Subject: Replacement wrist motors for our six-axis arms

We run a large fleet of welding and handling arms in our own plants and repair them ourselves. We need a brushless servo motor with holding brake, resolver and pinion for the wrist, 5,000 a year. It is a middle-priced product: price matters, but a stopped line costs us more.

The drive supplies three-phase 200 V, 7.4 A continuous and 24.5 A peak. We need 3.2 N m at 3,000 rpm (1 kW), 9.6 N m peak and 5,000 rpm top speed. With the power off the motor must hold 5 N m. The brake output is 24 V and may sag by 10%. The arm reads a one-speed resolver at 7 V, 10 kHz, and the drive a winding thermistor. The harness has an 8-way power plug and a 6-way feedback plug.

The gearbox has a 53 H7 bore, 6 mm deep, which opens into the gear chamber, and three M6 threads on a 90 mm circle at 45, 135 and 225 degrees, seen from behind the motor. Towards the fourth corner another motor sits close: its flat side crosses that diagonal squarely, 43 mm from the shaft axis. The pinion has 16 teeth, normal module 0.9, 20 degree pressure angle, 20 degree right-hand helix and 14.5 mm face width, and ends 53 mm in front of the mounting face. It runs in splashed oil, which must stay in the gearbox.

Behind the mounting face we have 210 mm, including any cable bends there. From the shaft axis there is 46 mm to the sides and below, and 65 mm above, cables apart. One technician fits the motor overhead, so keep it under 4.5 kg.

The shop reaches 40 °C, with dust and coolant splash (IP54). We expect 20,000 running hours at rated load. Cables fail first: our workshop must be able to change one without resetting the resolver's zero. We would like to renew leaking seals and worn brakes there too.

---

## What the wrist asks of the motor

The pinion's pitch diameter is 16 × 0.9 / cos 20° = 15.3 mm. At 9.6 N m its teeth carry 2 × 9.6 / 0.0153 = 1,250 N round, 485 N radially and 456 N along the shaft, and the thrust reverses with the torque. That load hangs in front of the first bearing and sizes the nose. The 210 mm behind the face and the M6 screws size the rest.

## Short and thick, with cables leaving forwards

| Choice | Taken | Alternative, and why it loses |
|---|---|---|
| Air gap | 38 mm stator bore, 73.5 mm stack | A 32 mm bore needs 73.5 × (38/32)² = 104 mm of stack; the motor becomes about 218 mm long |
| Cable exit | Forwards, from a block above the body | Rearwards, a 30 mm bend behind the motor takes it to about 218 mm |
| Pinion | Separate, pressed on | Cut on the shaft, its 17.1 mm tips don't pass the bearing's 17 mm bore, and the long shaft would have to be case-hardened with it |
| Body | Extruded tube between cast ends | A cast tube 106 mm long at 1° draft tapers 1.85 mm a side, all to be bored away |

The body is 74 mm across its flats. Its diagonal waist lies 35 mm from the axis, which leaves 5 mm beside a 10 mm M6 head. Lobes between the notches hold the M4 tie screws.

## Torque from a 38 mm bore

Rated torque needs a shear of 3.2 / (π/2 × 0.038² × 0.0735) = 19 kPa in the gap, and the peak 58 kPa. Twelve slots and ten poles allow short coils round single teeth: 43 turns of two 0.5 mm wires on each. At an estimated 0.45 N m/A with warm magnets, 7.4 A gives 3.3 N m. Back EMF at 5,000 rpm is estimated at 145 V between phases with cold ones, under the 200 V supply.

Two 0.67 ohm coils lie in parallel in each phase, so the cold copper loss is 3 × 7.4² × 0.335 = 55 W. With the other losses and a hot winding I estimate 120 W and 125 °C, still to be tested. Three thermistor beads, one a phase, watch it.

The magnets are three neodymium rings, 37 × 31 × 25. At 5,000 rpm their rim runs at 9.7 m/s, a hoop stress of 7,500 × 9.7² = 0.7 MPa, so they need no sleeve. Heat is the harder case. The steel core grows 0.035 mm in diameter over 100 K, so 0.2 mm of silicone lies between. Ten poles and twelve slots cog 60 times a turn; the poles are skewed by one cog, 6°.

The stator is shrunk into the housing by 0.09 mm. Aluminium gives back about 0.08 mm of that over 100 K, so a retaining compound backs the fit and a 2 mm dowel clocks the stack.

## Carrying the pinion

- **Teeth:** 1,250 / (14.5 × 0.9 × 0.315) = 304 MPa at peak, in case-hardened 16MnCr5. Their rear ends are bevelled, so they start 15.6 mm behind the tip; from 14.5 mm they would be only 13.4 mm wide at the pitch circle.
- **Stub:** at the shoulder behind the pinion the moment is 21.3 N m. On 10 mm that is 217 MPa; an 8 mm stub would see 424 MPa. The stub is therefore 10 mm under the hub and 8 mm under the teeth. Fatigue at its 0.8 mm fillet, at the press fit's edge and at the tooth roots has still to be worked out.
- **Press fit:** at its loosest, 0.0125 mm, the 8 mm part presses with about 100 MPa. With friction 0.1 it alone holds 100 × 0.1 × π/2 × 8² × 13.6 = 13,700 N mm, or about 14 N m.
- **Front bearing:** a 6303, 47.75 mm behind the load and 149 mm ahead of the rear bearing. It carries 1,344 × 196.75 / 149 = 1,770 N at peak and 590 N at rated torque. In one direction the teeth's 152 N of thrust adds to the wave washer's 50 N: 0.56 × 590 + 2.0 × 202 = 734 N, and (13,600 / 734)³ = 6,360 million turns, or 35,300 h at 3,000 rpm. In the other direction it lasts 68,000 h. A 6203 would see 690 N and last (9,560 / 690)³ = 2,660 million turns, or 14,800 of the 20,000 h. Shoulder, circlip and a screwed plate hold the bearing both ways. Its 47 mm outside leaves 3 mm of wall under the pilot, too little for threads, so the seat reaches back into the flange, where the plate's three M3 screws stand on a 53 mm circle.
- **Rear bearing:** a 6201 that floats against a 50 N wave washer, so the shaft can grow.

## Holding 5 N m with the power off

Six springs push an armature onto a disc with two linings: 2 × 0.4 × 350 N × 0.0205 m = 5.7 N m. The disc floats on a hub with four flats, keyed to the shaft. The gap is 0.12 mm. Hot and at 21.6 V, the coil's 430 ampere-turns pull about 420 N across 0.3 mm before losses in the iron, which leaves 0.18 mm for wear. The six springs, about 10 N/mm each, then push with 339 N, and the brake holds a nominal 5.6 N m. Spacer, armature and disc set the gap, so they are faced or ground to length.

## Keeping oil and coolant apart

A 17 × 30 × 7 double-lip seal stands at the nose's end; its lip runs at 4.5 m/s at top speed. It slips over the pinion's 17.1 mm tips on a thin sleeve; for a 15 mm lip the pinion, pressed and bonded, would have to come off first. A 3 mm O-ring in a 2.3 mm groove round the pilot seals the gearbox face, and the flange screws lie outside it. Both housing spigots have O-rings, the cover a gasket and the cables grommets.

## Cables that unplug under the cover

The motor's leads pass the brake in a notch, under a moulded guide that ends in a socket. Both cables plug in under the end cover. A plate squeezes their grommets, and a ferrule on each sheath bears on it when the cable is pulled. The earth core goes to a milled, bare face and has the most slack.

## Pieces for 5,000 motors a year

| Pieces | Material | Process and what it asks |
|---|---|---|
| Front flange, rear housing, end cover | Aluminium A380 | Die-cast with draft; seats and joint faces machined |
| Stator housing | Aluminium 6063-T6 | Extruded, so one section throughout; bored |
| 210 laminations | M270-35A | Stamped as whole rings, bonded |
| Coil formers, lead guide | PBT-GF30 V0 | Moulded |
| Slot liners, wedges | PET film, aramid-faced | Die-cut; liners creased hot |
| Connection board | FR4 | Six copper layers, etched |
| Shaft | 42CrMo4 | Turned, part-hardened, ground between centres |
| Pinion | 16MnCr5 | Hobbed with a run-out neck, case-hardened, bore ground |
| Rotor core, resolver sleeve | 11SMnPb30 | Turned |
| Balance rings; brake spacers | Brass C360; stainless 303 | Turned |
| Brake yoke | S235 | Turned, milled, zinc-plated |
| Armature, counterplate; friction disc | S235; C45 | Laser-cut, ground flat |
| Brake hub | C45 | Turned, milled, keyway broached |
| Bearing and gland plates; dust shield | DX51D; stainless 304 | Laser-cut |
| Cover gasket; brake springs | NBR; spring steel | Die-cut; coiled |

Bearings, seals, magnets, resolver, wire, linings, thermistors, connectors, cables and fasteners are bought.

## Built from both ends

1. Stack, insulate and wind the stator, solder its board, varnish it, and shrink the housing on.
2. Build and balance the rotor, then magnetise it. Fit hub, bearing, flange and seal, then the pinion, which is wider than the bearing's bore.
3. Guide the rotor into the stator. Slide on the tested brake, press on the rear bearing, and lay in leads and guide.
4. Slide the rear housing over. Fit the resolver and trim its zero, then cables and cover.

To change a cable, the workshop opens the cover, unplugs it, frees the gland plate and, on the power cable, the earth lug. The resolver stays clamped. The new cable goes out through its grommet bare, so its outer plug is crimped on afterwards.

To renew the shaft seal, it takes the motor off the gearbox, pulls the old seal out over the pinion, slides the new one on over the sleeve and presses it in with a tube.

## Check against the brief

| Target | Verdict |
|---|---|
| 3.2 N m at 3,000 rpm, 1 kW | Torque not shown: the estimated 3.3 N m is only 4% over, and seal and bearing drag have to be taken off; heating at 40 °C to be tested |
| 9.6 N m peak, 5,000 rpm | To be tested: saturation, and torque left at top speed |
| Hold 5 N m | Not shown: nominally 5.7 N m new and 5.6 N m worn, but 5.0 N m worn at friction 0.36; spring and friction tolerances have to be worked out, and may call for stronger springs |
| Release at 24 V less 10% | To be tested |
| Resolver, thermistor, plugs | Met: one speed, 7 V, 10 kHz; PTC beads; 8 and 6 ways. Plug make, pin order and thermistor type are to be asked of the buyer |
| Pilot, M6 holes, pinion data | Met, 53 h7 × 6 mm and three 6.6 mm holes on 90 mm; the teeth are 14.5 mm wide at the pitch circle |
| Fourth corner, 43 mm | Met, 42.4 mm at the flange |
| 210 mm behind the face | Met, 187.7 mm over the cover screws |
| 46 mm aside and below, 65 mm above | Met, 41 and 58.5 mm |
| Under 4.5 kg | Met by estimate, 3.9 kg |
| Oil kept in, IP54 | To be tested |
| 20,000 h | Front bearing's rolling fatigue met by calculation, 35,300 h at worst; its grease life when hot isn't worked out yet; shaft seal to be tested |
| Cable change without a new zero | Met |
| Seal and brake renewed in the workshop | Shaft seal met, with the pinion left on; rear joint O-ring possible, with the resolver's zero checked afterwards; brake and front joint O-ring missed as simple jobs |
| 5,000 a year | Processes chosen for it |
| Middle price | Not costed; pieces, tooling and assembly must be priced before release |

The missed target comes from my own choices. A new brake means pulling the rear bearing, breaking the lead guide's bond and trimming the resolver again. For the rear joint O-ring the rear housing comes off with the resolver's stator clamped in it, and only the zero has to be checked afterwards; the front one means pulling the rear bearing too. I see no cheap cure for that, so it is a question to the buyer: will the workshop take on this job, or exchange motors whose brakes are worn? If it wants a simple job, a brake that comes off without touching bearing, bond and resolver has to be worked out, as has a front joint that opens with the rear bearing in place; the model has neither. Also open is whether the arm can take unground tooth flanks with 0.08 mm backlash, and about 0.6° of rock in the braked shaft; if not, the flanks must be ground and the play of disc and armature reduced.

design.py (build123d, millimetres) builds the pieces and their assembly, and ends with product, the parts list, where each made piece names the folder of its shop programs. Its other words: bodies: what moves as one, the first standing still; joins: how the copies of a body hold; joints: a tree, each at 0 in the pose drawn; after: joints that move first; stops: copies that meet at the end of a range; springs: their two ends; cables: drawn only; order: each copy with the way it comes from, and how far; show: about six seconds of the product at work; stands: false if it is held, hung or bolted down; mounted: what a wall, door or bench holds; part_of: the larger machine; in_place: wound, tied or threaded where it sits; yearly: how many are made in a year; spec: the ratings, loads, sizes and flows of such a product; drives: what moves each axis; tolerances: datums, sizes and fits that matter, by piece. Part 1 of 3:

FILE: design.py
"""Robot wrist servo motor, 200 V, 7.4 A, with holding brake, resolver and helical pinion.

Pieces are drawn about the shaft, which is their z axis, with y up. A station (..._AT) is a
distance behind the flange face; nose and pinion have negative ones.
"""

import math
from functools import cache

from build123d import *


VOLTS, AMPS, PEAK_AMPS, TORQUE, PEAK_TORQUE = 200, 7.4, 24.5, 3.2, 9.6

# Screws, ISO 4762: head diameter, head height, key, pitch, clearance hole
THREAD = {3: (5.5, 3, 2.5, 0.5, 3.4), 4: (7, 4, 3, 0.7, 4.5)}
TAP_RUN = 1.5  # drilled depth under a blind thread
LEAD_IN = 0.5  # chamfer of seats and spigots
EDGE = 0.3  # chamfer of small edges
DRAFT, CORE_DRAFT = 1, 2  # die castings, outside and inside

# Front flange
FLANGE, FLANGE_THICK, FLANGE_CORNER_D = 82, 9, 102
CORNER_CUT = 22  # one corner makes room for the neighbouring motor
MOUNT_CIRCLE, MOUNT_HOLE, MOUNT_ANGLES = 90, 6.6, (45, 135, 225)  # servo flange, M6 on PCD 90
TIE_CIRCLE, TIE_ANGLE = 76, 29
TIE_SINK_D, TIE_SINK = 8.5, 4.5
PILOT_D, PILOT_LENGTH = 53, 6  # h7, as on servo flanges: it alone centres the pinion in the gearbox
NOSE_ROOT_D, NOSE_D, NOSE_SHOULDER, NOSE_ROUND = 52, 50, 19, 2
SEAL_BOSS_ROOT_D, SEAL_BOSS_D, SEAL_BOSS_FOOT, NOSE_LENGTH = 36, 34.5, 20.5, 24
NOSE_RELIEF_D, NOSE_RELIEF_WIDTH, NOSE_RELIEF_FLOOR = 38.4, 25, 17.5  # cast into one side of the shoulder
FACE_RING_D, FACE_RING_CORD = 57, 3
FACE_GROOVE_D, FACE_GROOVE_WIDTH, FACE_GROOVE_DEPTH = 58.2, 3.8, 2.3  # ISO 3601 face groove; it stretches the ring by 2%, which keeps it in
SEAL_BORE, SEAL_D, SEAL_WIDTH = 17, 30, 7  # DIN 3760; the lip passes the pinion's tips on a thin sleeve
SEAL_STOP_D, SEAL_STOP = 26, 2
NOSE_ROOM_D = 41
FLANGE_FLOOR = 8.8

# Spigots of flange and rear housing, each with an O-ring
SPIGOT_PLAY, SPIGOT_LENGTH, SPIGOT_BORE = 0.04, 5.5, 61
JOINT_RING_D, JOINT_RING_CORD = 63, 1.5
JOINT_GROOVE_D, JOINT_GROOVE_WIDTH, JOINT_GROOVE_FROM = 63.6, 2, 1.8

# Stator housing
BODY, LOBE, WAIST, BODY_ROUND = 74, 44, 70, 1
HOUSING_AT, HOUSING_LENGTH = FLANGE_THICK, 106
HOUSING_BORE, HOUSING_LAND_D, HOUSING_LAND = 66, 64.8, 5  # the stack stops on the land
SPIGOT_R = (HOUSING_BORE - SPIGOT_PLAY) / 2
HOUSING_LEAD_IN, TIE_THREAD = 1.2, 9.5
DOWEL_D, DOWEL_LENGTH, DOWEL_AT, DOWEL_TIP = 2, 4, 90, 32.4  # ISO 2338; it clocks the stack by the notch in its rim

# Rear housing, from its front face
REAR_AT, REAR_LENGTH = HOUSING_AT + HOUSING_LENGTH, 50
BLOCK_FRONT, BLOCK_WIDTH, BLOCK_TOP = 24, 47, 58.5
SWELL = BLOCK_FRONT * math.tan(math.radians(DRAFT))  # what draft adds up to the parting line
STEP, LUG, NECK, CAST_ROUND = 43, 24, 57, 1.5
GLAND_SPAN, GLAND_HEIGHT, GLAND_BOSS_D, GLAND_BOSS, GLAND_HOLE = 21, 46.5, 17, 0.7, 9.5
DIMPLE_D, DIMPLE_HEIGHT, DIMPLE = 5.5, 54.5, 0.4
WALL, BLOCK_WALL = 2.5, 3
BRAKE_SEAT, BULKHEAD = 32, 4
BRAKE_REGISTER, BRAKE_PLAY = 2, 0.06  # the bore that centres the brake
WEB_HOLE, RESOLVER_BOSS_D, RESOLVER_SEAT = 26, 43, 4
BLOCK_FLOOR, WINDOW_WIDTH, WINDOW_FLOOR = 35, 22.2, 20.4  # the lead guide and its socket pass straight through this window
WINDOW_DRAFT = 3  # the two cores shut on each other along its walls
COLUMN_D, COVER_SCREW_R, COVER_SCREW_TOP = 7.4, 32, 53
CLEAT_CIRCLE, CLEAT_ANGLES, CLEAT_BOSS_D, RIB = 44.6, (30, 150, 210, 330), 9, 4
GLAND_SCREW_HEIGHT, GLAND_POST_D, GLAND_COLLAR_D, GLAND_COLLAR = 44, 6, 13, 9
EARTH_SPOT, EARTH_THREAD, EARTH_FACE_D, SPOT_FACE = (15.5, 29.5), 8.5, 8, 0.3  # the earth lug lies on milled, bare metal
EARTH_SEAT = BRAKE_SEAT + BULKHEAD - SPOT_FACE
CORED_FRONT_D, CORED_FRONT = 5.2, 21  # cored holes thin the corners of the lobes from the front
CORED_D, CORED_REAR, CORED_BOSS, CORED_SPOT = 4.4, 12, 5.5, (15, 31)  # and from behind, and the cleats' bosses
LUG_POCKET_D, LUG_POCKET, LUG_POCKET_SPOT = 4, 6.5, (31.7, 6.7)  # and the side lobes
SMALL_THREAD = 7.5  # blind M3 threads

# End cover
GASKET, GASKET_SQUEEZED, GASKET_WEB = 0.5, 0.4, 3.1
COVER_AT, COVER_HEIGHT, COVER_ROOF = REAR_AT + REAR_LENGTH + GASKET_SQUEEZED, 19.6, 2
COVER_FACE_D = 6.5  # bare spot faces, by which its screws earth the cover

# Pinion: right-hand helix; the flanks stay as hobbed and hardened, with backlash for the quench
TEETH, MODULE, HELIX, PRESSURE_ANGLE, BACKLASH = 16, 0.9, 20, 20, 0.08
PITCH_D = TEETH * MODULE / math.cos(math.radians(HELIX))
TIP_D, ROOT_D = PITCH_D + 2 * MODULE, PITCH_D - 2.5 * MODULE
TIP_AT, PINION_LENGTH, TEETH_LENGTH, PINION_HUB_D, PINION_BORE = -53, 22, 14.5, 14.5, 8
PINION_MOUTH, TOOTH_ANGLE = 0.9, 10
HEEL_D, HEEL_LENGTH, HEEL_ROUND, PINION_PRESS = 10, 6, 0.8, 0.02  # under the hub the stub is thicker, to bear the teeth's bending
PINION_NECK_D, PINION_NECK = 13.2, 4.5  # the hub dips behind the teeth to let the hob run out
PINION_AT = TIP_AT + PINION_LENGTH

# Bearings, sealed, with C3 clearance: bore, outside, width, inner ring's rim
FRONT_BEARING, REAR_BEARING = (17, 47, 14, 26.5), (12, 32, 10, 18.4)
BALL, RACE_PLAY = 0.28, 0.04  # a ball's diameter as a share of outside less bore
BEARING_PROUD = 0.2  # the front bearing stands out of its seat, so that the plate always clamps it
PLATE_AT = FLANGE_FLOOR + BEARING_PROUD
FRONT_BEARING_AT = PLATE_AT - FRONT_BEARING[2]
PLATE_D, PLATE_BORE, PLATE_THICK, PLATE_CIRCLE, PLATE_ANGLES = 59.6, 41, 2, 53, (90, 210, 330)
PLATE_THREAD = 4.8  # its drilled holes end 2 mm short of the gearbox face
WAVE_D, WAVE_BORE, WAVE_SHEET, WAVE_HEIGHT, SHIM = 31.6, 26.4, 0.4, 1.6, 0.4  # the wave washer is 3 high when free, and pushes with 50 N as fitted
SHIELD_SEAT_D, SHIELD_PLAY, SHIELD_BORE, SHIELD_THICK = 38, 0.4, 16.8, 0.5
CIRCLIP_GROOVE_D, CIRCLIP_GROOVE, CIRCLIP_THICK = 16.2, 1.1, 1  # DIN 471

# Stator: 12 slots
SLOTS, SHEETS, SHEET, STACK_AT = 12, 210, 0.35, 23.5
STACK = SHEETS * SHEET
STATOR_SHRINK, STATOR_BORE = 0.09, 38
RIM_NOTCH_WIDTH, RIM_NOTCH_FLOOR = 2.1, 32.2
TOOTH, SHOE_BACK, SLOT_FLOOR, SLOT_MOUTH, SLOT_ROUND = 4.6, 20.1, 30.4, 2.4, 0.5
HALF_SLOT = 180 / SLOTS
LINER, WEDGE, WEDGE_WIDTH = 0.25, 0.35, 5.2  # the wedge laps the liner's lips: 2 mm of creepage from wire to iron
FORMER_BORE, FORMER_D, FORMER_BASE, FORMER_WALL, FORMER_HEIGHT, FORMER_DRAFT = 38.2, 64, 2, 1.1, 7.5, 0.6
CROWN, CROWN_ROUND, CHEEK, CHEEK_WIDTH = 2.8, 0.8, 0.9, 6
POST_FROM, POST_WIDTH, POST_HEIGHT, POST_ROOM = 29, 2.8, 5, 5
TAB_WIDTH, TAB_HEIGHT, TAB_ANGLE, FORMER_NOTCH = 4, 1.2, 225, 0.4
PIN_D, PIN_LENGTH, PIN_CIRCLE, PIN_SUNK = 1, 8, 60.6, 3
TURNS, WIRE = 43, 0.5  # two wires in hand fill 55% of the coil's section; 0.45 N m an ampere, 145 V between phases at 5,000 rpm
COIL_FROM, COIL_TO, COIL_HEAD = SHOE_BACK + LINER + WEDGE, SLOT_FLOOR - LINER, 3.6
NEEDLE_LANE, CROSSOVER_R = 1.8, 27  # the flat winding needle is 1.4 thick
BOARD_D, BOARD_BORE, BOARD_THICK, BOARD_PLAY = 64, 36, 1.6, 0.2
BOARD_AT = STACK_AT + STACK + FORMER_HEIGHT
PIN_HOLE, PHASE_HOLE, PAD_CIRCLE, PAD_ANGLES = 1.3, 1.8, 53, (104, 90, 76)  # U, V and W face the brake's notch
THERMISTOR_D, THERMISTOR_LENGTH, THERMISTOR_FROM, THERMISTOR_HEIGHT = 2.5, 5.5, 24.5, 4.4
THERMISTOR_HOLE, THERMISTOR_HOLE_Y = 1.5, 22.5

# Rotor: 10 poles, skewed by one of their 60 cogs
AIR_GAP, MAGNETS, MAGNET_LENGTH = 0.5, 3, 25
CORE_D, CORE_BORE, CORE_LENGTH = 30.6, 19, 76
GLUE_LINE = 0.2  # silicone in lengthwise stripes gives as the core grows: 40 MPa in the rings, half their strength, after a rise of 100 K
CORE_AT = STACK_AT + (STACK - CORE_LENGTH) / 2
BALANCE_D, BALANCE_WIDTH = 34.5, 5

# Brake: 5 N m, 24 V
BRAKE_D, YOKE_LENGTH, YOKE_BORE, YOKE_RECESS, BRAKE_GAP = 58, 24, 17, 2.5, 0.12  # the hot coil, at 10% under its voltage, pulls across 0.3
YOKE_AT = REAR_AT + BRAKE_SEAT - YOKE_LENGTH
POCKET_FROM_D, POCKET_TO_D, POCKET_DEPTH = 35, 47, 18
COIL_PLAY, COIL_SUNK = 0.2, 0.5
SPRINGS, SPRING_CIRCLE, SPRING_POCKET, SPRING_DEPTH = 6, 26, 6.3, 13
SPRING_D, SPRING_WIRE, SPRING_COILS, SPRING_FREE = 6, 1, 8, 18.9  # 350 N from all six
BRAKE_CIRCLE, SPACER_ANGLES, BRAKE_MOUNT_ANGLES = 52.4, (30, 150, 270), (50, 130, 235, 305)
NOTCH_WIDTH, NOTCH_FLOOR, NOTCH_ROUND, NOTCH_PLAY, LEAD_SLOT, LEAD_SLOT_DEPTH = 19, 25.5, 3.2, 0.3, 6, 5
ARMATURE, COUNTERPLATE, COUNTERPLATE_BORE = 3.8, 2.8, 33
DISC_D, CARRIER, LINING, LINING_BORE, DISC_PLAY = 46, 2.3, 1, 36, 0.06
DISC = CARRIER + 2 * LINING
SPACER_D, SPACER_BORE, SPACER_LENGTH = 5, 3.1, BRAKE_GAP + ARMATURE + DISC
SPACER_PLAY, SPACER_END_ROOM = 0.1, 0.3  # with the disc's play, the braked shaft rocks by 0.6 degrees
HUB_D, HUB_BORE, HUB_LENGTH, HUB_AT = 29.5, 16, 12, 106.5
HUB_SQUARE, HUB_FLATS, SQUARE_ROUND = 22, 5, 1
KEY, KEY_LENGTH, KEYSEAT, KEYWAY, KEY_ANGLE = 5, 10, 3, 2.3, 45  # DIN 6885
ARMATURE_AT = YOKE_AT - BRAKE_GAP - ARMATURE
DISC_AT = ARMATURE_AT - DISC

# Lead guide, in the brake's notch
GUIDE_D, GUIDE_AT, GUIDE_LENGTH, GUIDE_HEEL_WIDTH, GUIDE_HEEL = 58.6, 114, 45, 14.8, 0.8
CHANNEL_WIDTH, CHANNEL_HEIGHT = 12.4, 2.2
PHASE_LANES, BRAKE_LANES, THERMISTOR_LANES = (-5, 0, 5), (-1.85, 1.85), (-3.25, 3.25)

# Resolver, size 15
RESOLVER_D, RESOLVER_LENGTH, RESOLVER_BORE, RESOLVER_ROTOR_D, RESOLVER_GAP = 37, 16, 9.5, 20, 0.3
RESOLVER_RIM, RESOLVER_GROOVE, RESOLVER_GROOVE_D, RESOLVER_PLAY = 5, 2.5, 34, 0.03
RESOLVER_AT, RESOLVER_HUB_D = REAR_AT + REAR_LENGTH - RESOLVER_SEAT, 15
RESOLVER_KEY, RESOLVER_KEYSEAT, RESOLVER_KEYWAY = 3, 1.8, 1.4  # DIN 6885
CLEAT_D, CLEAT_THICK, CLEAT_HEEL = 10, 0.8, 0.8
NUT_THREAD, NUT_PITCH, NUT_FLATS, NUT_HEIGHT = 8, 1, 13, 4
REAR_BEARING_AT = REAR_AT + STEP - SHIM - WAVE_HEIGHT - REAR_BEARING[2]
SLEEVE_D, SLEEVE_AT = 17, REAR_BEARING_AT + REAR_BEARING[2]  # the nut clamps rotor, sleeve and bearing on broad faces
SLEEVE_LENGTH = RESOLVER_AT - SLEEVE_AT

# Shaft: the station at which each step ends, and its diameter
PRESS, BEARING_FIT, SLIP = 0.03, 0.005, 0.03  # the bearings' seats lie in the middle of k5
CORE_SHRINK = 0.035  # in an H7 bore; this fit alone takes the torque from the core
SHAFT_END = 181.5
SHAFT_STEPS = {
    "stub": (PINION_AT - HEEL_LENGTH, PINION_BORE + PINION_PRESS),
    "heel": (PINION_AT, HEEL_D + PINION_PRESS),
    "seal land": (FRONT_BEARING_AT - 3.5, SEAL_BORE - SLIP),  # the front bearing slides over it
    "front seat": (PLATE_AT, FRONT_BEARING[0] + BEARING_FIT),
    "collar": (CORE_AT - BALANCE_WIDTH, 21.5),
    "core seat": (CORE_AT + CORE_LENGTH + BALANCE_WIDTH + 1, CORE_BORE + CORE_SHRINK),
    "core lead": (HUB_AT, CORE_BORE - 0.4),
    "hub seat": (HUB_AT + HUB_LENGTH + 1, HUB_BORE + PRESS),
    "brake neck": (REAR_BEARING_AT, HUB_BORE - 0.2),
    "rear seat": (SLEEVE_AT - LEAD_IN, REAR_BEARING[0] + BEARING_FIT),
    "resolver seat": (RESOLVER_AT + 13, RESOLVER_BORE - SLIP),
    "thread": (SHAFT_END, NUT_THREAD),
}
SHAFT_ROUND, RELIEF_D, RELIEF, CENTRE_D = 0.4, 6.6, 2, 4.2

# Cables
POWER_D, FEEDBACK_D, CORE_WIRE, BRAKE_WIRE, THIN_WIRE, RESOLVER_WIRE = 7.5, 6, 2.1, 1.5, 1, 3
GROMMET_LIP_D, GROMMET_LIP, GROMMET_SQUEEZE, GROMMET_GRIP = 11, 1, 1.2, 0.2
GLAND_PLATE, GLAND_PLATE_HOLE = 2, 8.2
GLAND_PLATE_AT = REAR_AT + BLOCK_FRONT + BLOCK_WALL + GLAND_COLLAR
FERRULE_WALL, FERRULE_LENGTH, FERRULE_FLANGE_D = 0.5, 5, 11
POWER_WAYS, FEEDBACK_WAYS, PLUG_LENGTH, PLUG_ROWS = (8, 5.7), (6, 4.2), 20, 2  # ways and pitch of the outer plugs
LEAD_SOCKET, RESOLVER_SOCKET = (CHANNEL_WIDTH, 6), (8, 5)  # width and height of the connectors under the cover
SOCKET_LENGTH, SOCKET_WALL, SOCKET_DEPTH, INNER_PLUG_LENGTH = 10, 0.7, 4, 8
LATCH_WIDTH, LATCH_THICK, CATCH, CATCH_FROM = 3, 0.8, 0.5, 2
LEAD_CAVITIES = [(-4.2, 1.1), (0, 1.1), (4.2, 1.1), (-1.1, -1.5), (1.1, -1.5), (-3.3, -1.5), (3.3, -1.5)]  # phases, brake, thermistor
RESOLVER_CAVITIES = [(x, y) for x in (-2, 0, 2) for y in (-1, 1)]
CAVITY_D, CAVITY_DEPTH = 1.6, 2
LUG_D, LUG_THICK, LUG_REACH, LUG_BARREL_D, LUG_BARREL = 7.6, 0.8, 6, 3.4, 6
LOCK_D, LOCK_BORE, LOCK_THICK, LOCK_SPLIT = 7.6, 4.6, 0.9, 0.3  # DIN 127 B, M4, pressed flat

LOW, HIGH = (Align.CENTER, Align.CENTER, Align.MIN), (Align.CENTER, Align.CENTER, Align.MAX)


def polar(r, angle):
    return (r * math.cos(math.radians(angle)), r * math.sin(math.radians(angle)))


def taper(length, angle):
    return length * math.tan(math.radians(angle))


MOUNT_HOLES = [polar(MOUNT_CIRCLE / 2, a) for a in MOUNT_ANGLES]
FRONT_TIES = [polar(TIE_CIRCLE / 2, TIE_ANGLE + 90 * i) for i in range(4)]
REAR_TIES = [polar(TIE_CIRCLE / 2, side + way * TIE_ANGLE) for side in (0, 180) for way in (-1, 1)]  # in the side lobes' steps
CORED_REAR_HOLES = [(x * CORED_SPOT[0], y * CORED_SPOT[1]) for x, y in ((-1, -1), (1, -1), (-1, 1))]  # the earth screw has the fourth corner
PLATE_HOLES = [polar(PLATE_CIRCLE / 2, a) for a in PLATE_ANGLES]
COVER_HOLES = [(COVER_SCREW_R, 0), (0, COVER_SCREW_TOP), (-COVER_SCREW_R, 0), (0, -COVER_SCREW_R)]
CLEAT_HOLES = [polar(CLEAT_CIRCLE / 2, a) for a in CLEAT_ANGLES]
GLANDS = [(GLAND_SPAN / 2, GLAND_HEIGHT), (-GLAND_SPAN / 2, GLAND_HEIGHT)]  # power, feedback
GLAND_SCREW = (0, GLAND_SCREW_HEIGHT)
SPACER_HOLES = [polar(BRAKE_CIRCLE / 2, a) for a in SPACER_ANGLES]
BRAKE_MOUNTS = [polar(BRAKE_CIRCLE / 2, a) for a in BRAKE_MOUNT_ANGLES]
SPRING_HOLES = [polar(SPRING_CIRCLE / 2, 360 / SPRINGS * i) for i in range(SPRINGS)]
TOOTH_ANGLES = [2 * HALF_SLOT * i for i in range(SLOTS)]
PAIR_ANGLES = TOOTH_ANGLES[::2]  # the first tooth of each coil; the phases follow each other, U, V, W
PIN_HOLES = [polar(PIN_CIRCLE / 2, a) for a in TOOTH_ANGLES]
PHASE_PADS = [polar(PAD_CIRCLE / 2, a) for a in PAD_ANGLES]
THERMISTOR_ANGLES = [a + HALF_SLOT for a in PAIR_ANGLES[:3]]
THERMISTOR_HOLES = [(x, THERMISTOR_HOLE_Y) for x in THERMISTOR_LANES]


# ---------------------------------------------------------------- shared sketches and cutters


def half_section(points):
    """The half section of a round piece, from corners (radius, z) or (radius, z, rounding)."""
    with BuildSketch(Plane.XZ) as section:
        with BuildLine():
            Polyline(*[p[:2] for p in points], close=True)
        make_face()
        for r, z, *rounding in points:
            if rounding:
                fillet(section.vertices().sort_by_distance((r, z, 0))[0], rounding[0])
    return section.sketch


def ring_section(bore, d, length, inside=EDGE, outside=EDGE):
    """A ring with chamfered edges."""
    a, b = bore / 2, d / 2
    return half_section([(a + inside, 0), (b - outside, 0), (b, outside), (b, length - outside), (b - outside, length), (a + inside, length), (a, length - inside), (a, inside)])


def drafted(outline, z, height, angle):
    """A prism from the level z, up or down, that narrows by the angle as it goes (a negative one widens it)."""
    with BuildPart() as prism:
        extrude(Pos(0, 0, z) * outline, height, dir=(0, 0, 1))
        walls = [f for f in prism.faces() if abs(f.normal_at().Z) < 0.5]
        draft(walls, Plane((0, 0, z), z_dir=(0, 0, math.copysign(1, height))), angle)
    return prism.part


@cache
def tapped_hole(d, depth):
    """A blind thread running down from z = 0, with the drill's run and point under it."""
    core = (d - THREAD[d][3]) / 2
    with BuildPart() as hole:
        revolve(half_section([(0, 0), (d / 2, 0), (d / 2, -depth), (core, -depth), (core, -depth - TAP_RUN), (0, -depth - TAP_RUN - taper(core, 20))]), Axis.Z)
    return hole.part


def cored_hole(d, depth, angle=DRAFT):
    """A cast blind hole running down from z = 0."""
    with BuildPart() as hole:
        revolve(half_section([(0, 0), (d / 2, 0), (d / 2 - taper(depth, angle), -depth, 0.8), (0, -depth)]), Axis.Z)
    return hole.part


def down_from(z, spots):
    return [Pos(x, y, z) for x, y in spots]


def up_from(z, spots):
    return [Pos(x, y, z) * Rot(180, 0, 0) for x, y in spots]


def spigot_corners(z, way):
    """From the joint face at z to the spigot's end: pilot, O-ring groove and lead-in."""
    r, g = SPIGOT_R, JOINT_GROOVE_D / 2
    a, b = JOINT_GROOVE_FROM, JOINT_GROOVE_FROM + JOINT_GROOVE_WIDTH
    return [(x, z + way * h) for x, h in [(r, 0), (r, a), (g, a), (g, b), (r, b), (r, SPIGOT_LENGTH - LEAD_IN), (r - LEAD_IN, SPIGOT_LENGTH)]]


@cache
def flange_outline():
    with BuildSketch() as outline:
        Rectangle(FLANGE, FLANGE)
        Circle(FLANGE_CORNER_D / 2, mode=Mode.INTERSECT)
        with Locations((FLANGE / 2, -FLANGE / 2)):
            Rectangle(CORNER_CUT * math.sqrt(2), CORNER_CUT * math.sqrt(2), rotation=45, mode=Mode.SUBTRACT)
    return outline.sketch


@cache
def body_outline(grow=0):
    """Four lobes on a waist; the notches between them clear the mounting screws."""
    with BuildSketch() as outline:
        Rectangle(WAIST + 2 * grow, WAIST + 2 * grow, rotation=45)
        Rectangle(BODY + 2 * grow, BODY + 2 * grow, mode=Mode.INTERSECT)
        Rectangle(BODY + 2 * grow, LOBE + 2 * grow)
        Rectangle(LOBE + 2 * grow, BODY + 2 * grow)
        fillet(outline.vertices(), BODY_ROUND)
    return outline.sketch


@cache
def end_outline(grow=0, rounding=CAST_ROUND):
    """Cable block, side lugs and bottom lobe: the outline of the cover and of the rear housing's end."""
    with BuildSketch() as outline:
        Circle(BLOCK_TOP - SWELL + grow)
        Rectangle(BLOCK_WIDTH - 2 * SWELL + 2 * grow, 2 * BLOCK_TOP, align=(Align.CENTER, Align.MIN), mode=Mode.INTERSECT)
        with BuildSketch(mode=Mode.ADD):
            Rectangle(WAIST + 2 * grow, WAIST + 2 * grow, rotation=45)
            Rectangle(NECK + 2 * grow, BODY + 2 * grow, mode=Mode.INTERSECT)
        Rectangle(BODY + 2 * grow, LUG + 2 * grow)
        Rectangle(LOBE + 2 * grow, BODY + 2 * grow)
        fillet(outline.vertices(), rounding)
    return outline.sketch


@cache
def end_room():
    """The room behind the bulkhead and under the cover, less the columns of the cover's screws."""
    with BuildSketch() as room:
        add(end_outline(-WALL))
        for x, y in COVER_HOLES:
            with Locations(Pos(x, y) * Rot(0, 0, math.degrees(math.atan2(y, x))) * Pos(COLUMN_D / 2, 0)):
                SlotCenterToCenter(COLUMN_D, COLUMN_D, mode=Mode.SUBTRACT)
        roots = [v for v in room.vertices() if any(math.dist((v.X, v.Y), spot) < 0.7 * COLUMN_D and abs(abs(v.X if spot[1] else v.Y) - COLUMN_D / 2) < 1e-3 and math.hypot(v.X, v.Y) > math.hypot(*spot) + 1 for spot in COVER_HOLES)]
        fillet(roots, BODY_ROUND)
    return room.sketch


def lead_notch(play=0):
    """The leads pass the brake through a notch in its rim."""
    with BuildSketch() as notch:
        with Locations((0, NOTCH_FLOOR - play)):
            RectangleRounded(NOTCH_WIDTH + 2 * play, BRAKE_D / 2, NOTCH_ROUND + play, align=(Align.CENTER, Align.MIN))
    return notch.sketch


def slot_corner(x, side):
    """A point on the side of a tooth, in the frame of the slot between two teeth."""
    return (x, side * (taper(x, HALF_SLOT) - TOOTH / 2 / math.cos(math.radians(HALF_SLOT))))


SLOT_WALLS = [(SHOE_BACK, SLOT_MOUTH / 2), slot_corner(SHOE_BACK, 1), slot_corner(SLOT_FLOOR, 1), slot_corner(SLOT_FLOOR, -1), slot_corner(SHOE_BACK, -1), (SHOE_BACK, -SLOT_MOUTH / 2)]


@cache
def slot_outline():
    """One slot about +x, open to the bore."""
    with BuildSketch() as slot:
        with BuildLine():
            Polyline((STATOR_BORE / 2 - 1, SLOT_MOUTH / 2), *SLOT_WALLS, (STATOR_BORE / 2 - 1, -SLOT_MOUTH / 2), close=True)
        make_face()
        fillet([slot.vertices().sort_by_distance((*c, 0))[0] for c in SLOT_WALLS[1:-1]], SLOT_ROUND)
    return slot.sketch


def slotted_ring(bore, d):
    with BuildSketch() as ring:
        Circle(d / 2)
        Circle(bore / 2, mode=Mode.SUBTRACT)
        with PolarLocations(0, SLOTS, HALF_SLOT):
            add(slot_outline(), mode=Mode.SUBTRACT)
    return ring.sketch


# ---------------------------------------------------------------- housings

NOSE_CORNERS = [(NOSE_ROOT_D / 2, -PILOT_LENGTH), (NOSE_D / 2, -NOSE_SHOULDER, NOSE_ROUND), (SEAL_BOSS_ROOT_D / 2, -SEAL_BOSS_FOOT, BODY_ROUND)]
SEAL_AT = SEAL_WIDTH - NOSE_LENGTH
NOSE_ROOM_CORNERS = [
    (SEAL_STOP_D / 2 + taper(SEAL_STOP, CORE_DRAFT), SEAL_AT + SEAL_STOP),
    (NOSE_ROOM_D / 2 - taper(FRONT_BEARING_AT - SEAL_AT - SEAL_STOP, CORE_DRAFT), SEAL_AT + SEAL_STOP, CAST_ROUND),
    (NOSE_ROOM_D / 2, FRONT_BEARING_AT),
]


@cache
def nose_relief():
    with BuildSketch() as plan:
        Rectangle(PILOT_D, NOSE_RELIEF_WIDTH, align=(Align.MAX, Align.CENTER))
        Circle(NOSE_RELIEF_D / 2, mode=Mode.SUBTRACT)
        fillet(plan.vertices().group_by(Axis.X)[-1], BODY_ROUND)
    with BuildPart() as relief:
        add(drafted(plan.sketch, -NOSE_RELIEF_FLOOR, NOSE_RELIEF_FLOOR - NOSE_LENGTH, -3 * CORE_DRAFT))
        fillet(relief.faces().sort_by(Axis.Z)[-1].edges(), 2 * EDGE)
    return relief.part


def make_front_flange():
    seat, end = FRONT_BEARING[1] / 2, FLANGE_THICK + SPIGOT_LENGTH
    with BuildPart() as flange:
        add(drafted(flange_outline(), 0, FLANGE_THICK, DRAFT))
        # nose with its pilot, and the spigot behind
        revolve(half_section([(0, 0), (PILOT_D / 2, 0), (PILOT_D / 2, EDGE - PILOT_LENGTH), (PILOT_D / 2 - EDGE, -PILOT_LENGTH), *NOSE_CORNERS, (SEAL_BOSS_D / 2, LEAD_IN - NOSE_LENGTH), (SEAL_BOSS_D / 2 - LEAD_IN, -NOSE_LENGTH), (0, -NOSE_LENGTH)]), Axis.Z)
        revolve(half_section([(0, FLANGE_THICK), *spigot_corners(FLANGE_THICK, 1), (0, end)]), Axis.Z)
        add(nose_relief(), mode=Mode.SUBTRACT)
        # seal bore, oil-free room, bearing seat and the recess of the bearing plate
        revolve(half_section([
            (0, -NOSE_LENGTH), (SEAL_D / 2 + EDGE, -NOSE_LENGTH), (SEAL_D / 2, 2 * EDGE - NOSE_LENGTH), (SEAL_D / 2, SEAL_AT), (SEAL_STOP_D / 2, SEAL_AT), *NOSE_ROOM_CORNERS,
            (seat, FRONT_BEARING_AT), (seat, FLANGE_FLOOR - LEAD_IN), (seat + LEAD_IN, FLANGE_FLOOR), (SPIGOT_BORE / 2, FLANGE_FLOOR, SHAFT_ROUND), (SPIGOT_BORE / 2, end), (0, end),
        ]), Axis.Z, mode=Mode.SUBTRACT)
        with BuildSketch():
            Circle(FACE_GROOVE_D / 2 + FACE_GROOVE_WIDTH)
            Circle(FACE_GROOVE_D / 2, mode=Mode.SUBTRACT)
        extrude(amount=FACE_GROOVE_DEPTH, mode=Mode.SUBTRACT)
        with Locations(*up_from(0, MOUNT_HOLES)):
            CounterSinkHole(MOUNT_HOLE / 2, MOUNT_HOLE / 2 + EDGE, FLANGE_THICK, 90)
        with Locations(*up_from(0, FRONT_TIES)):
            CounterSinkHole(TIE_SINK_D / 2, TIE_SINK_D / 2 + EDGE, TIE_SINK, 90)
            Hole(THREAD[4][4] / 2, FLANGE_THICK)
        with Locations(*down_from(FLANGE_FLOOR, PLATE_HOLES)):
            add(tapped_hole(3, PLATE_THREAD), mode=Mode.SUBTRACT)
    return flange.part


HOUSING_STOP = STACK_AT - HOUSING_AT
HOUSING_BORE_CORNERS = [
    (HOUSING_BORE / 2 + taper(HOUSING_LEAD_IN, 20), 0), (HOUSING_BORE / 2, HOUSING_LEAD_IN),
    (HOUSING_BORE / 2, HOUSING_STOP - HOUSING_LAND - 2), (HOUSING_LAND_D / 2, HOUSING_STOP - HOUSING_LAND), (HOUSING_LAND_D / 2, HOUSING_STOP), (HOUSING_BORE / 2, HOUSING_STOP),
    (HOUSING_BORE / 2, HOUSING_LENGTH - HOUSING_LEAD_IN), (HOUSING_BORE / 2 + taper(HOUSING_LEAD_IN, 20), HOUSING_LENGTH),
]


def make_stator_housing():
    with BuildPart() as housing:
        extrude(body_outline(), HOUSING_LENGTH)
        revolve(half_section([(0, 0), *HOUSING_BORE_CORNERS, (0, HOUSING_LENGTH)]), Axis.Z, mode=Mode.SUBTRACT)
        with Locations(*up_from(0, FRONT_TIES), *down_from(HOUSING_LENGTH, REAR_TIES)):
            add(tapped_hole(4, TIE_THREAD), mode=Mode.SUBTRACT)
        with BuildSketch(Plane.YZ):
            with Locations((0, DOWEL_AT - HOUSING_AT)):
                Circle(DOWEL_D / 2)
        extrude(amount=-BODY / 2, mode=Mode.SUBTRACT)
    return housing.part


REAR_FLOOR = BRAKE_SEAT + BULKHEAD
BLOCK_ROOM_FLOOR = BLOCK_FRONT + BLOCK_WALL
BRAKE_ROOM_DRAFT = 1.2
BRAKE_ROOM_END = BRAKE_SEAT - BRAKE_REGISTER - 1
BRAKE_ROOM_R = SPIGOT_BORE / 2 - taper(BRAKE_ROOM_END + SPIGOT_LENGTH, BRAKE_ROOM_DRAFT)
REAR_BORE_CORNERS = [  # the brake's register and seat, the bearing seat and the hole in the web behind it
    (BRAKE_ROOM_R, BRAKE_ROOM_END), ((BRAKE_D + BRAKE_PLAY) / 2, BRAKE_SEAT - BRAKE_REGISTER), ((BRAKE_D + BRAKE_PLAY) / 2, BRAKE_SEAT),
    (REAR_BEARING[1] / 2 + LEAD_IN, BRAKE_SEAT), (REAR_BEARING[1] / 2, BRAKE_SEAT + LEAD_IN), (REAR_BEARING[1] / 2, STEP), (WEB_HOLE / 2, STEP), (WEB_HOLE / 2, REAR_LENGTH - RESOLVER_SEAT),
]


@cache
def rear_rooms():
    """What the rear core takes out: the resolver's room, the cable block's room and the leads' window."""
    with BuildSketch() as block:
        with Locations((0, BLOCK_FLOOR)):
            Rectangle(BODY, BLOCK_TOP, align=(Align.CENTER, Align.MIN))
        add(end_room(), mode=Mode.INTERSECT)
        fillet(block.vertices().filter_by_position(Axis.Y, BLOCK_FLOOR - 1, BLOCK_FLOOR + 1), CAST_ROUND)
    with BuildSketch() as window:
        with Locations((0, WINDOW_FLOOR)):
            RectangleRounded(WINDOW_WIDTH, GLAND_SCREW_HEIGHT - WINDOW_FLOOR, CAST_ROUND, align=(Align.CENTER, Align.MIN))
    with BuildSketch() as island:  # the resolver's boss with those of the cleats; ribs tie them to the wall
        Circle(RESOLVER_BOSS_D / 2)
        with Locations(*CLEAT_HOLES):
            Circle(CLEAT_BOSS_D / 2)
        with Locations(*[Rot(0, 0, a) * Pos((CLEAT_CIRCLE + CLEAT_BOSS_D) / 2, 0) for a in CLEAT_ANGLES]):
            Rectangle(CLEAT_BOSS_D + WALL, RIB)
    with BuildSketch() as post:  # for the gland plate
        with Locations((0, (GLAND_SCREW_HEIGHT + COVER_SCREW_TOP) / 2)):
            SlotCenterToCenter(COVER_SCREW_TOP - GLAND_SCREW_HEIGHT, GLAND_POST_D, rotation=90)
    with BuildPart() as rooms:
        add(drafted(end_room(), REAR_LENGTH, REAR_FLOOR - REAR_LENGTH, CORE_DRAFT))
        add(drafted(island.sketch, REAR_LENGTH, REAR_FLOOR - REAR_LENGTH, -CORE_DRAFT), mode=Mode.SUBTRACT)
        add(drafted(block.sketch, REAR_LENGTH, BLOCK_ROOM_FLOOR - REAR_LENGTH, CORE_DRAFT))
        add(drafted(window.sketch, REAR_LENGTH, BLOCK_ROOM_FLOOR - REAR_LENGTH, WINDOW_DRAFT))
        with Locations(*down_from(REAR_FLOOR, CORED_REAR_HOLES)):
            add(cored_hole(CORED_D, CORED_REAR))
        with Locations(*down_from(REAR_FLOOR, [(x * LUG_POCKET_SPOT[0], y * LUG_POCKET_SPOT[1]) for x in (-1, 1) for y in (-1, 1)])):
            add(cored_hole(LUG_POCKET_D, LUG_POCKET))
        add(drafted(post.sketch, GLAND_PLATE_AT - REAR_AT, -GLAND_COLLAR, -CORE_DRAFT), mode=Mode.SUBTRACT)
    return rooms.part


@cache
def rear_body():
    """The rear housing between its joint faces, before it is bored and drilled; the dies part at the block's front."""
    with BuildSketch() as side_lobes:
        add(body_outline(SWELL))
        Rectangle(FLANGE, LOBE + 2 * WALL, mode=Mode.INTERSECT)
    with BuildPart() as body:
        add(drafted(body_outline(SWELL), BLOCK_FRONT, -BLOCK_FRONT, DRAFT))
        add(drafted(side_lobes.sketch, BLOCK_FRONT, STEP - BLOCK_FRONT, DRAFT))
        add(drafted(end_outline(SWELL), BLOCK_FRONT, REAR_LENGTH - BLOCK_FRONT, DRAFT))
        with Locations(*down_from(BLOCK_FRONT, GLANDS)):
            Cone(GLAND_BOSS_D / 2 - GLAND_BOSS / 2, GLAND_BOSS_D / 2, GLAND_BOSS, align=HIGH)
        with Locations((0, DIMPLE_HEIGHT, BLOCK_FRONT)):
            Cone(DIMPLE_D / 2, DIMPLE_D / 2 - DIMPLE / 2, DIMPLE, align=LOW, mode=Mode.SUBTRACT)
        add(rear_rooms(), mode=Mode.SUBTRACT)
        with Locations(*up_from(0, REAR_TIES + [(y, x) for x, y in REAR_TIES])):
            add(cored_hole(CORED_FRONT_D, CORED_FRONT), mode=Mode.SUBTRACT)
        with Locations(*up_from(BRAKE_SEAT - 1, CLEAT_HOLES)):
            add(cored_hole(CORED_D, CORED_BOSS + 1), mode=Mode.SUBTRACT)
    return body.part


def make_rear_housing():
    with BuildPart() as housing:
        add(rear_body())
        revolve(half_section([(0, 0), *spigot_corners(0, -1), (0, -SPIGOT_LENGTH)]), Axis.Z)
        # from the brake's room through to the resolver's seat
        revolve(half_section([
            (0, -SPIGOT_LENGTH), (SPIGOT_BORE / 2, -SPIGOT_LENGTH), *REAR_BORE_CORNERS,
            (RESOLVER_D / 2, REAR_LENGTH - RESOLVER_SEAT), (RESOLVER_D / 2, REAR_LENGTH - LEAD_IN), (RESOLVER_D / 2 + LEAD_IN, REAR_LENGTH), (0, REAR_LENGTH),
        ]), Axis.Z, mode=Mode.SUBTRACT)
        with Locations(*down_from(STEP, REAR_TIES)):
            Cylinder(THREAD[4][4] / 2, STEP, align=HIGH, mode=Mode.SUBTRACT)
        with Locations(*down_from(REAR_FLOOR, BRAKE_MOUNTS)):
            Cylinder(THREAD[3][4] / 2, BULKHEAD, align=HIGH, mode=Mode.SUBTRACT)
        with Locations(*down_from(BLOCK_ROOM_FLOOR, GLANDS)):
            Cylinder(GLAND_HOLE / 2, BLOCK_WALL + GLAND_BOSS, align=HIGH, mode=Mode.SUBTRACT)
        with Locations(*down_from(REAR_LENGTH, COVER_HOLES + CLEAT_HOLES), *down_from(GLAND_PLATE_AT - REAR_AT, [GLAND_SCREW])):
            add(tapped_hole(3, SMALL_THREAD), mode=Mode.SUBTRACT)
        with BuildSketch(Plane.XY.offset(EARTH_SEAT)):
            with Locations((EARTH_SPOT[0], EARTH_SPOT[1] + LUG_REACH / 2)):
                SlotCenterToCenter(LUG_REACH, EARTH_FACE_D, rotation=90)
        extrude(amount=SPOT_FACE, mode=Mode.SUBTRACT)
        with Locations(*down_from(EARTH_SEAT, [EARTH_SPOT])):
            add(tapped_hole(4, EARTH_THREAD), mode=Mode.SUBTRACT)
    return housing.part


@cache
def cover_body():
    with BuildPart() as cover:
        add(drafted(end_outline(), 0, COVER_HEIGHT, DRAFT))
        fillet(cover.faces().sort_by(Axis.Z)[-1].edges(), BODY_ROUND)
        add(drafted(end_room(), 0, COVER_HEIGHT - COVER_ROOF, CORE_DRAFT), mode=Mode.SUBTRACT)
    return cover.part


def make_end_cover():
    with BuildPart() as cover:
        add(cover_body())
        with Locations(*down_from(COVER_HEIGHT, COVER_HOLES)):
            CounterBoreHole(THREAD[3][4] / 2, COVER_FACE_D / 2, SPOT_FACE)
    return cover.part


def make_cover_gasket():
    with BuildPart() as gasket:
        with BuildSketch():
            add(end_outline())
            add(end_outline(-GASKET_WEB), mode=Mode.SUBTRACT)
            with Locations(*COVER_HOLES):
                Circle(THREAD[3][4] / 2 + GASKET_WEB)
                Circle(THREAD[3][4] / 2, mode=Mode.SUBTRACT)
        extrude(amount=GASKET)
    return gasket.part


def make_gland_plate():
    with BuildPart() as plate:
        with BuildSketch():
            with Locations((0, GLAND_HEIGHT)):
                SlotCenterToCenter(GLAND_SPAN, GLAND_COLLAR_D)
            with Locations((0, COVER_SCREW_TOP)):
                Circle(COLUMN_D / 2 + 1, mode=Mode.SUBTRACT)  # the cover screw's column keeps it from turning
            with Locations(*GLANDS):
                Circle(GLAND_PLATE_HOLE / 2, mode=Mode.SUBTRACT)
            with Locations(GLAND_SCREW):
                Circle(THREAD[3][4] / 2, mode=Mode.SUBTRACT)
        extrude(amount=GLAND_PLATE)
    return plate.part


# ---------------------------------------------------------------- shaft, pinion and rotor


def shaft_corners():
    """(radius, station) from the pinion's end to the rear: every step but the shallow ones has a chamfer, and a radius at its root."""
    steps = list(SHAFT_STEPS.values())
    corners = [(steps[0][1] / 2 - EDGE, TIP_AT), (steps[0][1] / 2, TIP_AT + EDGE)]
    for (z, d), (_, next_d) in zip(steps, steps[1:]):
        low, high, way = min(d, next_d) / 2, max(d, next_d) / 2, 1 if next_d > d else -1
        if high - low < 2 * SHAFT_ROUND:
            step = [(low, z - way * LEAD_IN * 2), (high, z)]  # a shallow ramp leads the ring on
        else:
            step = [(low, z, HEEL_ROUND if z == PINION_AT else SHAFT_ROUND), (high - EDGE, z), (high, z + way * EDGE)]
        corners += step[::way]
    return corners + [(NUT_THREAD / 2, SHAFT_END - 2 * EDGE), (NUT_THREAD / 2 - 2 * EDGE, SHAFT_END)]


RELIEF_AT = SHAFT_STEPS["resolver seat"][0]
KEY_AT, RESOLVER_KEY_AT = HUB_AT + HUB_LENGTH / 2, (RESOLVER_AT + RELIEF_AT) / 2
KEY_FLOOR, RESOLVER_KEY_FLOOR = HUB_BORE / 2 - KEYSEAT, RESOLVER_BORE / 2 - RESOLVER_KEYSEAT
CENTRE_DEPTH = taper(CENTRE_D / 2, 60)  # 60 degree centres


def make_shaft():
    with BuildPart() as shaft:
        revolve(half_section([(0, TIP_AT + CENTRE_DEPTH), (CENTRE_D / 2, TIP_AT), *shaft_corners(), (CENTRE_D / 2, SHAFT_END), (0, SHAFT_END - CENTRE_DEPTH)]), Axis.Z)
        for z, d, width in ((FRONT_BEARING_AT - CIRCLIP_GROOVE, CIRCLIP_GROOVE_D, CIRCLIP_GROOVE), (RELIEF_AT, RELIEF_D, RELIEF)):
            with BuildSketch(Plane.XY.offset(z)):
                Circle(CORE_BORE / 2)
                Circle(d / 2, mode=Mode.SUBTRACT)
            extrude(amount=width, mode=Mode.SUBTRACT)
        for floor, z, key in ((KEY_FLOOR, KEY_AT, KEY), (RESOLVER_KEY_FLOOR, RESOLVER_KEY_AT, RESOLVER_KEY)):
            with BuildSketch(Plane((floor, 0, z), x_dir=(0, 0, 1), z_dir=(1, 0, 0))):
                SlotOverall(KEY_LENGTH, key)
            extrude(amount=key, mode=Mode.SUBTRACT)
    return shaft.part


def tooth_gap():
    """The gap between two teeth in the transverse plane, about +x."""
    pressure = math.atan(math.tan(math.radians(PRESSURE_ANGLE)) / math.cos(math.radians(HELIX)))
    base = PITCH_D / 2 * math.cos(pressure)

    def flank(r):
        roll = math.acos(min(base / r, 1))
        return math.degrees(math.pi / 2 / TEETH + BACKLASH / PITCH_D - math.tan(pressure) + pressure + math.tan(roll) - roll)

    radii = [base + (TIP_D / 2 + 0.2 - base) * (i / 5) ** 1.5 for i in range(6)]
    with BuildSketch() as gap:
        with BuildLine():
            one, other = (Spline(*[polar(r, side * flank(r)) for r in radii]) for side in (-1, 1))
            Line(one @ 1, other @ 1)
            Polyline(one @ 0, polar(ROOT_D / 2, -flank(base)), polar(ROOT_D / 2, flank(base)), other @ 0)
        make_face()
    return gap.sketch


TEETH_RUN = TEETH_LENGTH + (PITCH_D - PINION_NECK_D) / 2  # with the bevel at their rear ends, which leaves the full width at the pitch circle
TEETH_FROM = PINION_LENGTH - TEETH_RUN
PINION_CORNERS = [
    (PINION_HUB_D / 2 - EDGE, 0), (PINION_HUB_D / 2, EDGE), (PINION_HUB_D / 2, TEETH_FROM - PINION_NECK), (PINION_NECK_D / 2, TEETH_FROM),
    (TIP_D / 2, TEETH_FROM + (TIP_D - PINION_NECK_D) / 2), (TIP_D / 2, PINION_LENGTH - EDGE), (TIP_D / 2 - EDGE, PINION_LENGTH),
]
PINION_BORE_CORNERS = [(HEEL_D / 2 + PINION_MOUTH, 0), (HEEL_D / 2, PINION_MOUTH), (HEEL_D / 2, HEEL_LENGTH + LEAD_IN), (PINION_BORE / 2, HEEL_LENGTH + 3 * LEAD_IN)]


def twist(length):
    return math.degrees(taper(length, HELIX) / (PITCH_D / 2))


def make_pinion():
    """z runs from the shaft's shoulder to the tip."""
    bore, length = PINION_BORE / 2, TEETH_RUN + 1
    gap = Solid.extrude_linear_with_rotation(tooth_gap().face(), (0, 0, 0), (0, 0, length), twist(length))
    with BuildPart() as pinion:
        revolve(half_section([*PINION_BORE_CORNERS[::-1], *PINION_CORNERS, (bore + PINION_MOUTH, PINION_LENGTH), (bore, PINION_LENGTH - PINION_MOUTH)]), Axis.Z)
        with Locations((0, 0, TEETH_FROM)), PolarLocations(0, TEETH, 180 / TEETH):
            add(gap, mode=Mode.SUBTRACT)
    return pinion.part


def make_rotor_core():
    with BuildPart() as core:
        revolve(ring_section(CORE_BORE, CORE_D, CORE_LENGTH, LEAD_IN, LEAD_IN), Axis.Z)
    return core.part


def make_balance_ring():
    with BuildPart() as ring:
        revolve(ring_section(CORE_BORE, BALANCE_D, BALANCE_WIDTH, LEAD_IN), Axis.Z)
    return ring.part


def make_magnet_ring():
    """Oriented radially and bonded unmagnetised, so that it may lie at any angle."""
    with BuildPart() as ring:
        revolve(ring_section(CORE_D + 2 * GLUE_LINE, STATOR_BORE - 2 * AIR_GAP, MAGNET_LENGTH), Axis.Z)
    return ring.part


def make_resolver_sleeve():
    with BuildPart() as sleeve:
        revolve(ring_section(RESOLVER_BORE, SLEEVE_D, SLEEVE_LENGTH), Axis.Z)
    return sleeve.part


def make_bearing_plate():
    with BuildPart() as plate:
        with BuildSketch():
            Circle(PLATE_D / 2)
            Circle(PLATE_BORE / 2, mode=Mode.SUBTRACT)
            with Locations(*PLATE_HOLES):
                Circle(THREAD[3][4] / 2, mode=Mode.SUBTRACT)
        extrude(amount=PLATE_THICK)
    return plate.part


# ---------------------------------------------------------------- stator


def rim_notch():
    """Behind the tooth on -x, where it takes nothing from the flux's way."""
    with BuildSketch() as notch:
        with Locations((-RIM_NOTCH_FLOOR, 0)):
            Rectangle(HOUSING_BORE / 2 + EDGE - RIM_NOTCH_FLOOR, RIM_NOTCH_WIDTH, align=(Align.MAX, Align.CENTER))
    return notch.sketch


def make_lamination():
    """One ring with all twelve teeth."""
    with BuildPart() as lamination:
        extrude(slotted_ring(STATOR_BORE, HOUSING_BORE + STATOR_SHRINK), SHEET)
        extrude(rim_notch(), SHEET, mode=Mode.SUBTRACT)
    return lamination.part

def make_coil_former():
    """It lies on the stack with z = 0, its notch on the stack's; the same piece serves both ends."""
    wall_r, top = FORMER_D / 2 - FORMER_WALL, FORMER_HEIGHT + TAB_HEIGHT
    lean, reach = taper(top - FORMER_BASE, FORMER_DRAFT), wall_r + FORMER_WALL / 2
    with BuildPart() as tooth:
        with BuildSketch(Plane.YZ.offset(FORMER_BORE / 2 + CHEEK / 2)) as arch:
            Rectangle(TOOTH, CROWN, align=(Align.CENTER, Align.MIN))
            fillet(arch.vertices().group_by(Axis.Y)[-1], CROWN_ROUND)
        extrude(amount=reach - FORMER_BORE / 2 - CHEEK / 2)
        with BuildSketch(Plane.XY.offset(FORMER_BASE)):  # the cheek keeps the wire out of the bore
            with Locations((FORMER_BORE / 2, 0)):
                Rectangle(CHEEK, CHEEK_WIDTH, align=(Align.MIN, Align.CENTER))
        extrude(amount=CROWN + COIL_HEAD - FORMER_BASE, taper=FORMER_DRAFT)
        with BuildSketch(Plane.XY.offset(CROWN)):  # the post holds a terminal pin
            with Locations((POST_FROM, 0)):
                Rectangle(reach - POST_FROM, POST_WIDTH, align=(Align.MIN, Align.CENTER))
        extrude(amount=POST_HEIGHT - CROWN)
    with BuildPart() as former:
        extrude(slotted_ring(FORMER_BORE, FORMER_D), FORMER_BASE)
        revolve(half_section([(wall_r, FORMER_BASE), (FORMER_D / 2, FORMER_BASE), (FORMER_D / 2 - lean, top), (wall_r + lean, top)]), Axis.Z)
        with BuildSketch(Plane.XY.offset(FORMER_HEIGHT)):  # one tab stays, and clocks the board
            Circle(FORMER_D)
            with Locations(Rot(0, 0, TAB_ANGLE) * Pos(wall_r, 0)):
                Rectangle(4 * FORMER_WALL, TAB_WIDTH, mode=Mode.SUBTRACT)
        extrude(amount=TAB_HEIGHT, mode=Mode.SUBTRACT)
        with BuildSketch(Plane.XY.offset(POST_HEIGHT)):  # room for the needle round each pin
            with PolarLocations(wall_r, SLOTS):
                Rectangle(4 * FORMER_WALL, POST_ROOM)
        extrude(amount=top - POST_HEIGHT, mode=Mode.SUBTRACT)
        with PolarLocations(0, SLOTS):
            add(tooth.part)
        with Locations(*down_from(POST_HEIGHT, PIN_HOLES)):
            Cylinder(PIN_D / 2, PIN_SUNK, align=HIGH, mode=Mode.SUBTRACT)
        with Locations((FORMER_NOTCH - (FORMER_D + RIM_NOTCH_WIDTH) / 2, 0, 0)):
            Cone(RIM_NOTCH_WIDTH / 2, RIM_NOTCH_WIDTH / 2 + taper(POST_HEIGHT, DRAFT), POST_HEIGHT, align=LOW, mode=Mode.SUBTRACT)
    return former.part


LINER_LENGTH = STACK + 2 * FORMER_BASE


def make_slot_liner():
    """Its lips end flush with the pole shoes, and leave the slot's mouth to the needle."""
    with BuildPart() as liner:
        with BuildSketch():
            with BuildLine():
                FilletPolyline(*SLOT_WALLS, radius=SLOT_ROUND)
                offset(amount=LINER, side=Side.RIGHT)
            make_face()
        extrude(amount=LINER_LENGTH)
    return liner.part


def make_slot_wedge():
    with BuildPart() as wedge:
        with BuildSketch():
            with Locations((COIL_FROM, 0)):
                Rectangle(WEDGE, WEDGE_WIDTH, align=(Align.MAX, Align.CENTER))
        extrude(amount=LINER_LENGTH)
    return wedge.part


def make_terminal_pin():
    with BuildPart() as pin:
        Cylinder(PIN_D / 2, PIN_LENGTH, align=LOW)  # a knurl on its foot holds it in the post
        chamfer(pin.edges().filter_by(GeomType.CIRCLE), PIN_D / 4)
    return pin.part


def make_stator_coil():
    """Needle-wound about the middle of the stack, from the pin of the tooth on +x: round that tooth, the other way round the next, and onto that one's pin."""
    length = STACK + 2 * CROWN
    slot = Plane(origin=(0, 0, 0), x_dir=(*polar(1, HALF_SLOT - 90), 0), z_dir=(*polar(1, HALF_SLOT), 0))
    with BuildPart() as tooth:
        with BuildSketch(slot.offset(COIL_FROM)):
            with Locations((NEEDLE_LANE / 2, 0)):
                RectangleRounded(4 * COIL_HEAD, length + 2 * COIL_HEAD, COIL_HEAD, align=(Align.MIN, Align.CENTER))
        extrude(amount=COIL_TO - COIL_FROM)
        split(bisect_by=Plane.XZ, keep=Keep.BOTTOM)
        mirror(about=Plane.XZ)
        with BuildSketch(Plane.YZ):
            RectangleRounded(TOOTH + 2 * LINER, length, CROWN_ROUND)
        extrude(amount=FORMER_D / 2, mode=Mode.SUBTRACT)
        with BuildSketch():  # clear of the post, and of the liner's corners
            with Locations((POST_FROM - COIL_PLAY, 0)):
                Rectangle(POST_ROOM, TOOTH + 2 * LINER, align=(Align.MIN, Align.CENTER))
            with Locations((COIL_TO, 0)):
                Rectangle(POST_ROOM, 2 * POST_ROOM, align=(Align.MIN, Align.CENTER))
        extrude(amount=length, both=True, mode=Mode.SUBTRACT)
        with BuildSketch(Plane.XY.offset(STACK / 2 + POST_HEIGHT + COIL_PLAY)):  # the end is wrapped round the pin
            SlotCenterPoint((PIN_CIRCLE / 2 - PIN_D, 0), (PIN_CIRCLE / 2, 0), PIN_D + 2 * WIRE)
            with Locations((PIN_CIRCLE / 2, 0)):
                Circle(PIN_D / 2, mode=Mode.SUBTRACT)
        extrude(amount=2 * WIRE)
    with BuildPart() as coil:
        with Locations(Rot(0, 0, 0), Rot(0, 0, 2 * HALF_SLOT)):
            add(tooth.part)
        with Locations(Rot(0, 0, HALF_SLOT) * Pos(CROSSOVER_R, 0, -length / 2)):
            Box(2 * WIRE, 2 * NEEDLE_LANE, WIRE)
        with BuildSketch(slot):  # the turns give where a thermistor is pressed in between the heads
            with Locations((0, -STACK / 2 - THERMISTOR_HEIGHT)):
                Circle(THERMISTOR_D / 2 + 0.02)
        extrude(amount=FORMER_D / 2, mode=Mode.SUBTRACT)
    return coil.part


@cache
def board_outline():
    with BuildSketch() as outline:
        Circle(BOARD_D / 2)
        Circle(BOARD_BORE / 2, mode=Mode.SUBTRACT)
        with Locations(Rot(0, 0, TAB_ANGLE) * Pos(FORMER_D / 2 - FORMER_WALL - 2 * BOARD_PLAY, 0)):
            RectangleRounded(TAB_WIDTH + 1, TAB_WIDTH + 2 * BOARD_PLAY, 0.6, align=(Align.MIN, Align.CENTER), mode=Mode.SUBTRACT)
        with Locations(*THERMISTOR_HOLES):
            Circle(THERMISTOR_HOLE / 2, mode=Mode.SUBTRACT)
    return outline.sketch


def make_connection_board():
    with BuildPart() as board:
        with BuildSketch():
            add(board_outline())
            with Locations(*PIN_HOLES):
                Circle(PIN_HOLE / 2, mode=Mode.SUBTRACT)
            with Locations(*PHASE_PADS):
                Circle(PHASE_HOLE / 2, mode=Mode.SUBTRACT)
        extrude(amount=BOARD_THICK)
    return board.part


def make_thermistor():
    """One bead of the three; its leads leave at z = 0."""
    with BuildPart() as thermistor:
        Cylinder(THERMISTOR_D / 2, THERMISTOR_LENGTH, align=LOW)
        fillet(thermistor.edges().sort_by(Axis.Z)[-1], THERMISTOR_D / 2 - 0.1)
    return thermistor.part


# ---------------------------------------------------------------- brake


def make_brake_yoke():
    """z = 0 is the pole face; the rear bearing reaches into the recess at the other end."""
    with BuildPart() as yoke:
        revolve(half_section([
            (YOKE_BORE / 2, 0), (YOKE_BORE / 2, YOKE_LENGTH - YOKE_RECESS), (SHIELD_SEAT_D / 2, YOKE_LENGTH - YOKE_RECESS), (SHIELD_SEAT_D / 2, YOKE_LENGTH - LEAD_IN),
            (SHIELD_SEAT_D / 2 + LEAD_IN, YOKE_LENGTH), (BRAKE_D / 2 - LEAD_IN, YOKE_LENGTH), (BRAKE_D / 2, YOKE_LENGTH - LEAD_IN), (BRAKE_D / 2, 0),
        ]), Axis.Z)
        extrude(lead_notch(), YOKE_LENGTH, mode=Mode.SUBTRACT)
        with BuildSketch():
            Circle(POCKET_TO_D / 2)
            Circle(POCKET_FROM_D / 2, mode=Mode.SUBTRACT)
        extrude(amount=POCKET_DEPTH, mode=Mode.SUBTRACT)
        with Locations((0, NOTCH_FLOOR - 1, 0)):  # the coil's leads come out here
            Box(LEAD_SLOT, LEAD_SLOT, LEAD_SLOT_DEPTH, align=LOW, mode=Mode.SUBTRACT)
        with Locations(*SPRING_HOLES):
            Cylinder(SPRING_POCKET / 2, SPRING_DEPTH, align=LOW, mode=Mode.SUBTRACT)
        with Locations(*up_from(0, SPACER_HOLES), *down_from(YOKE_LENGTH, BRAKE_MOUNTS)):
            add(tapped_hole(3, SMALL_THREAD), mode=Mode.SUBTRACT)
    return yoke.part


def make_brake_coil():
    """Self-bonding wire, potted under the pole face; its two leads leave by the yoke's slot."""
    with BuildPart() as coil:
        revolve(ring_section(POCKET_FROM_D + 2 * COIL_PLAY, POCKET_TO_D - 2 * COIL_PLAY, POCKET_DEPTH - COIL_SUNK), Axis.Z)
    return coil.part
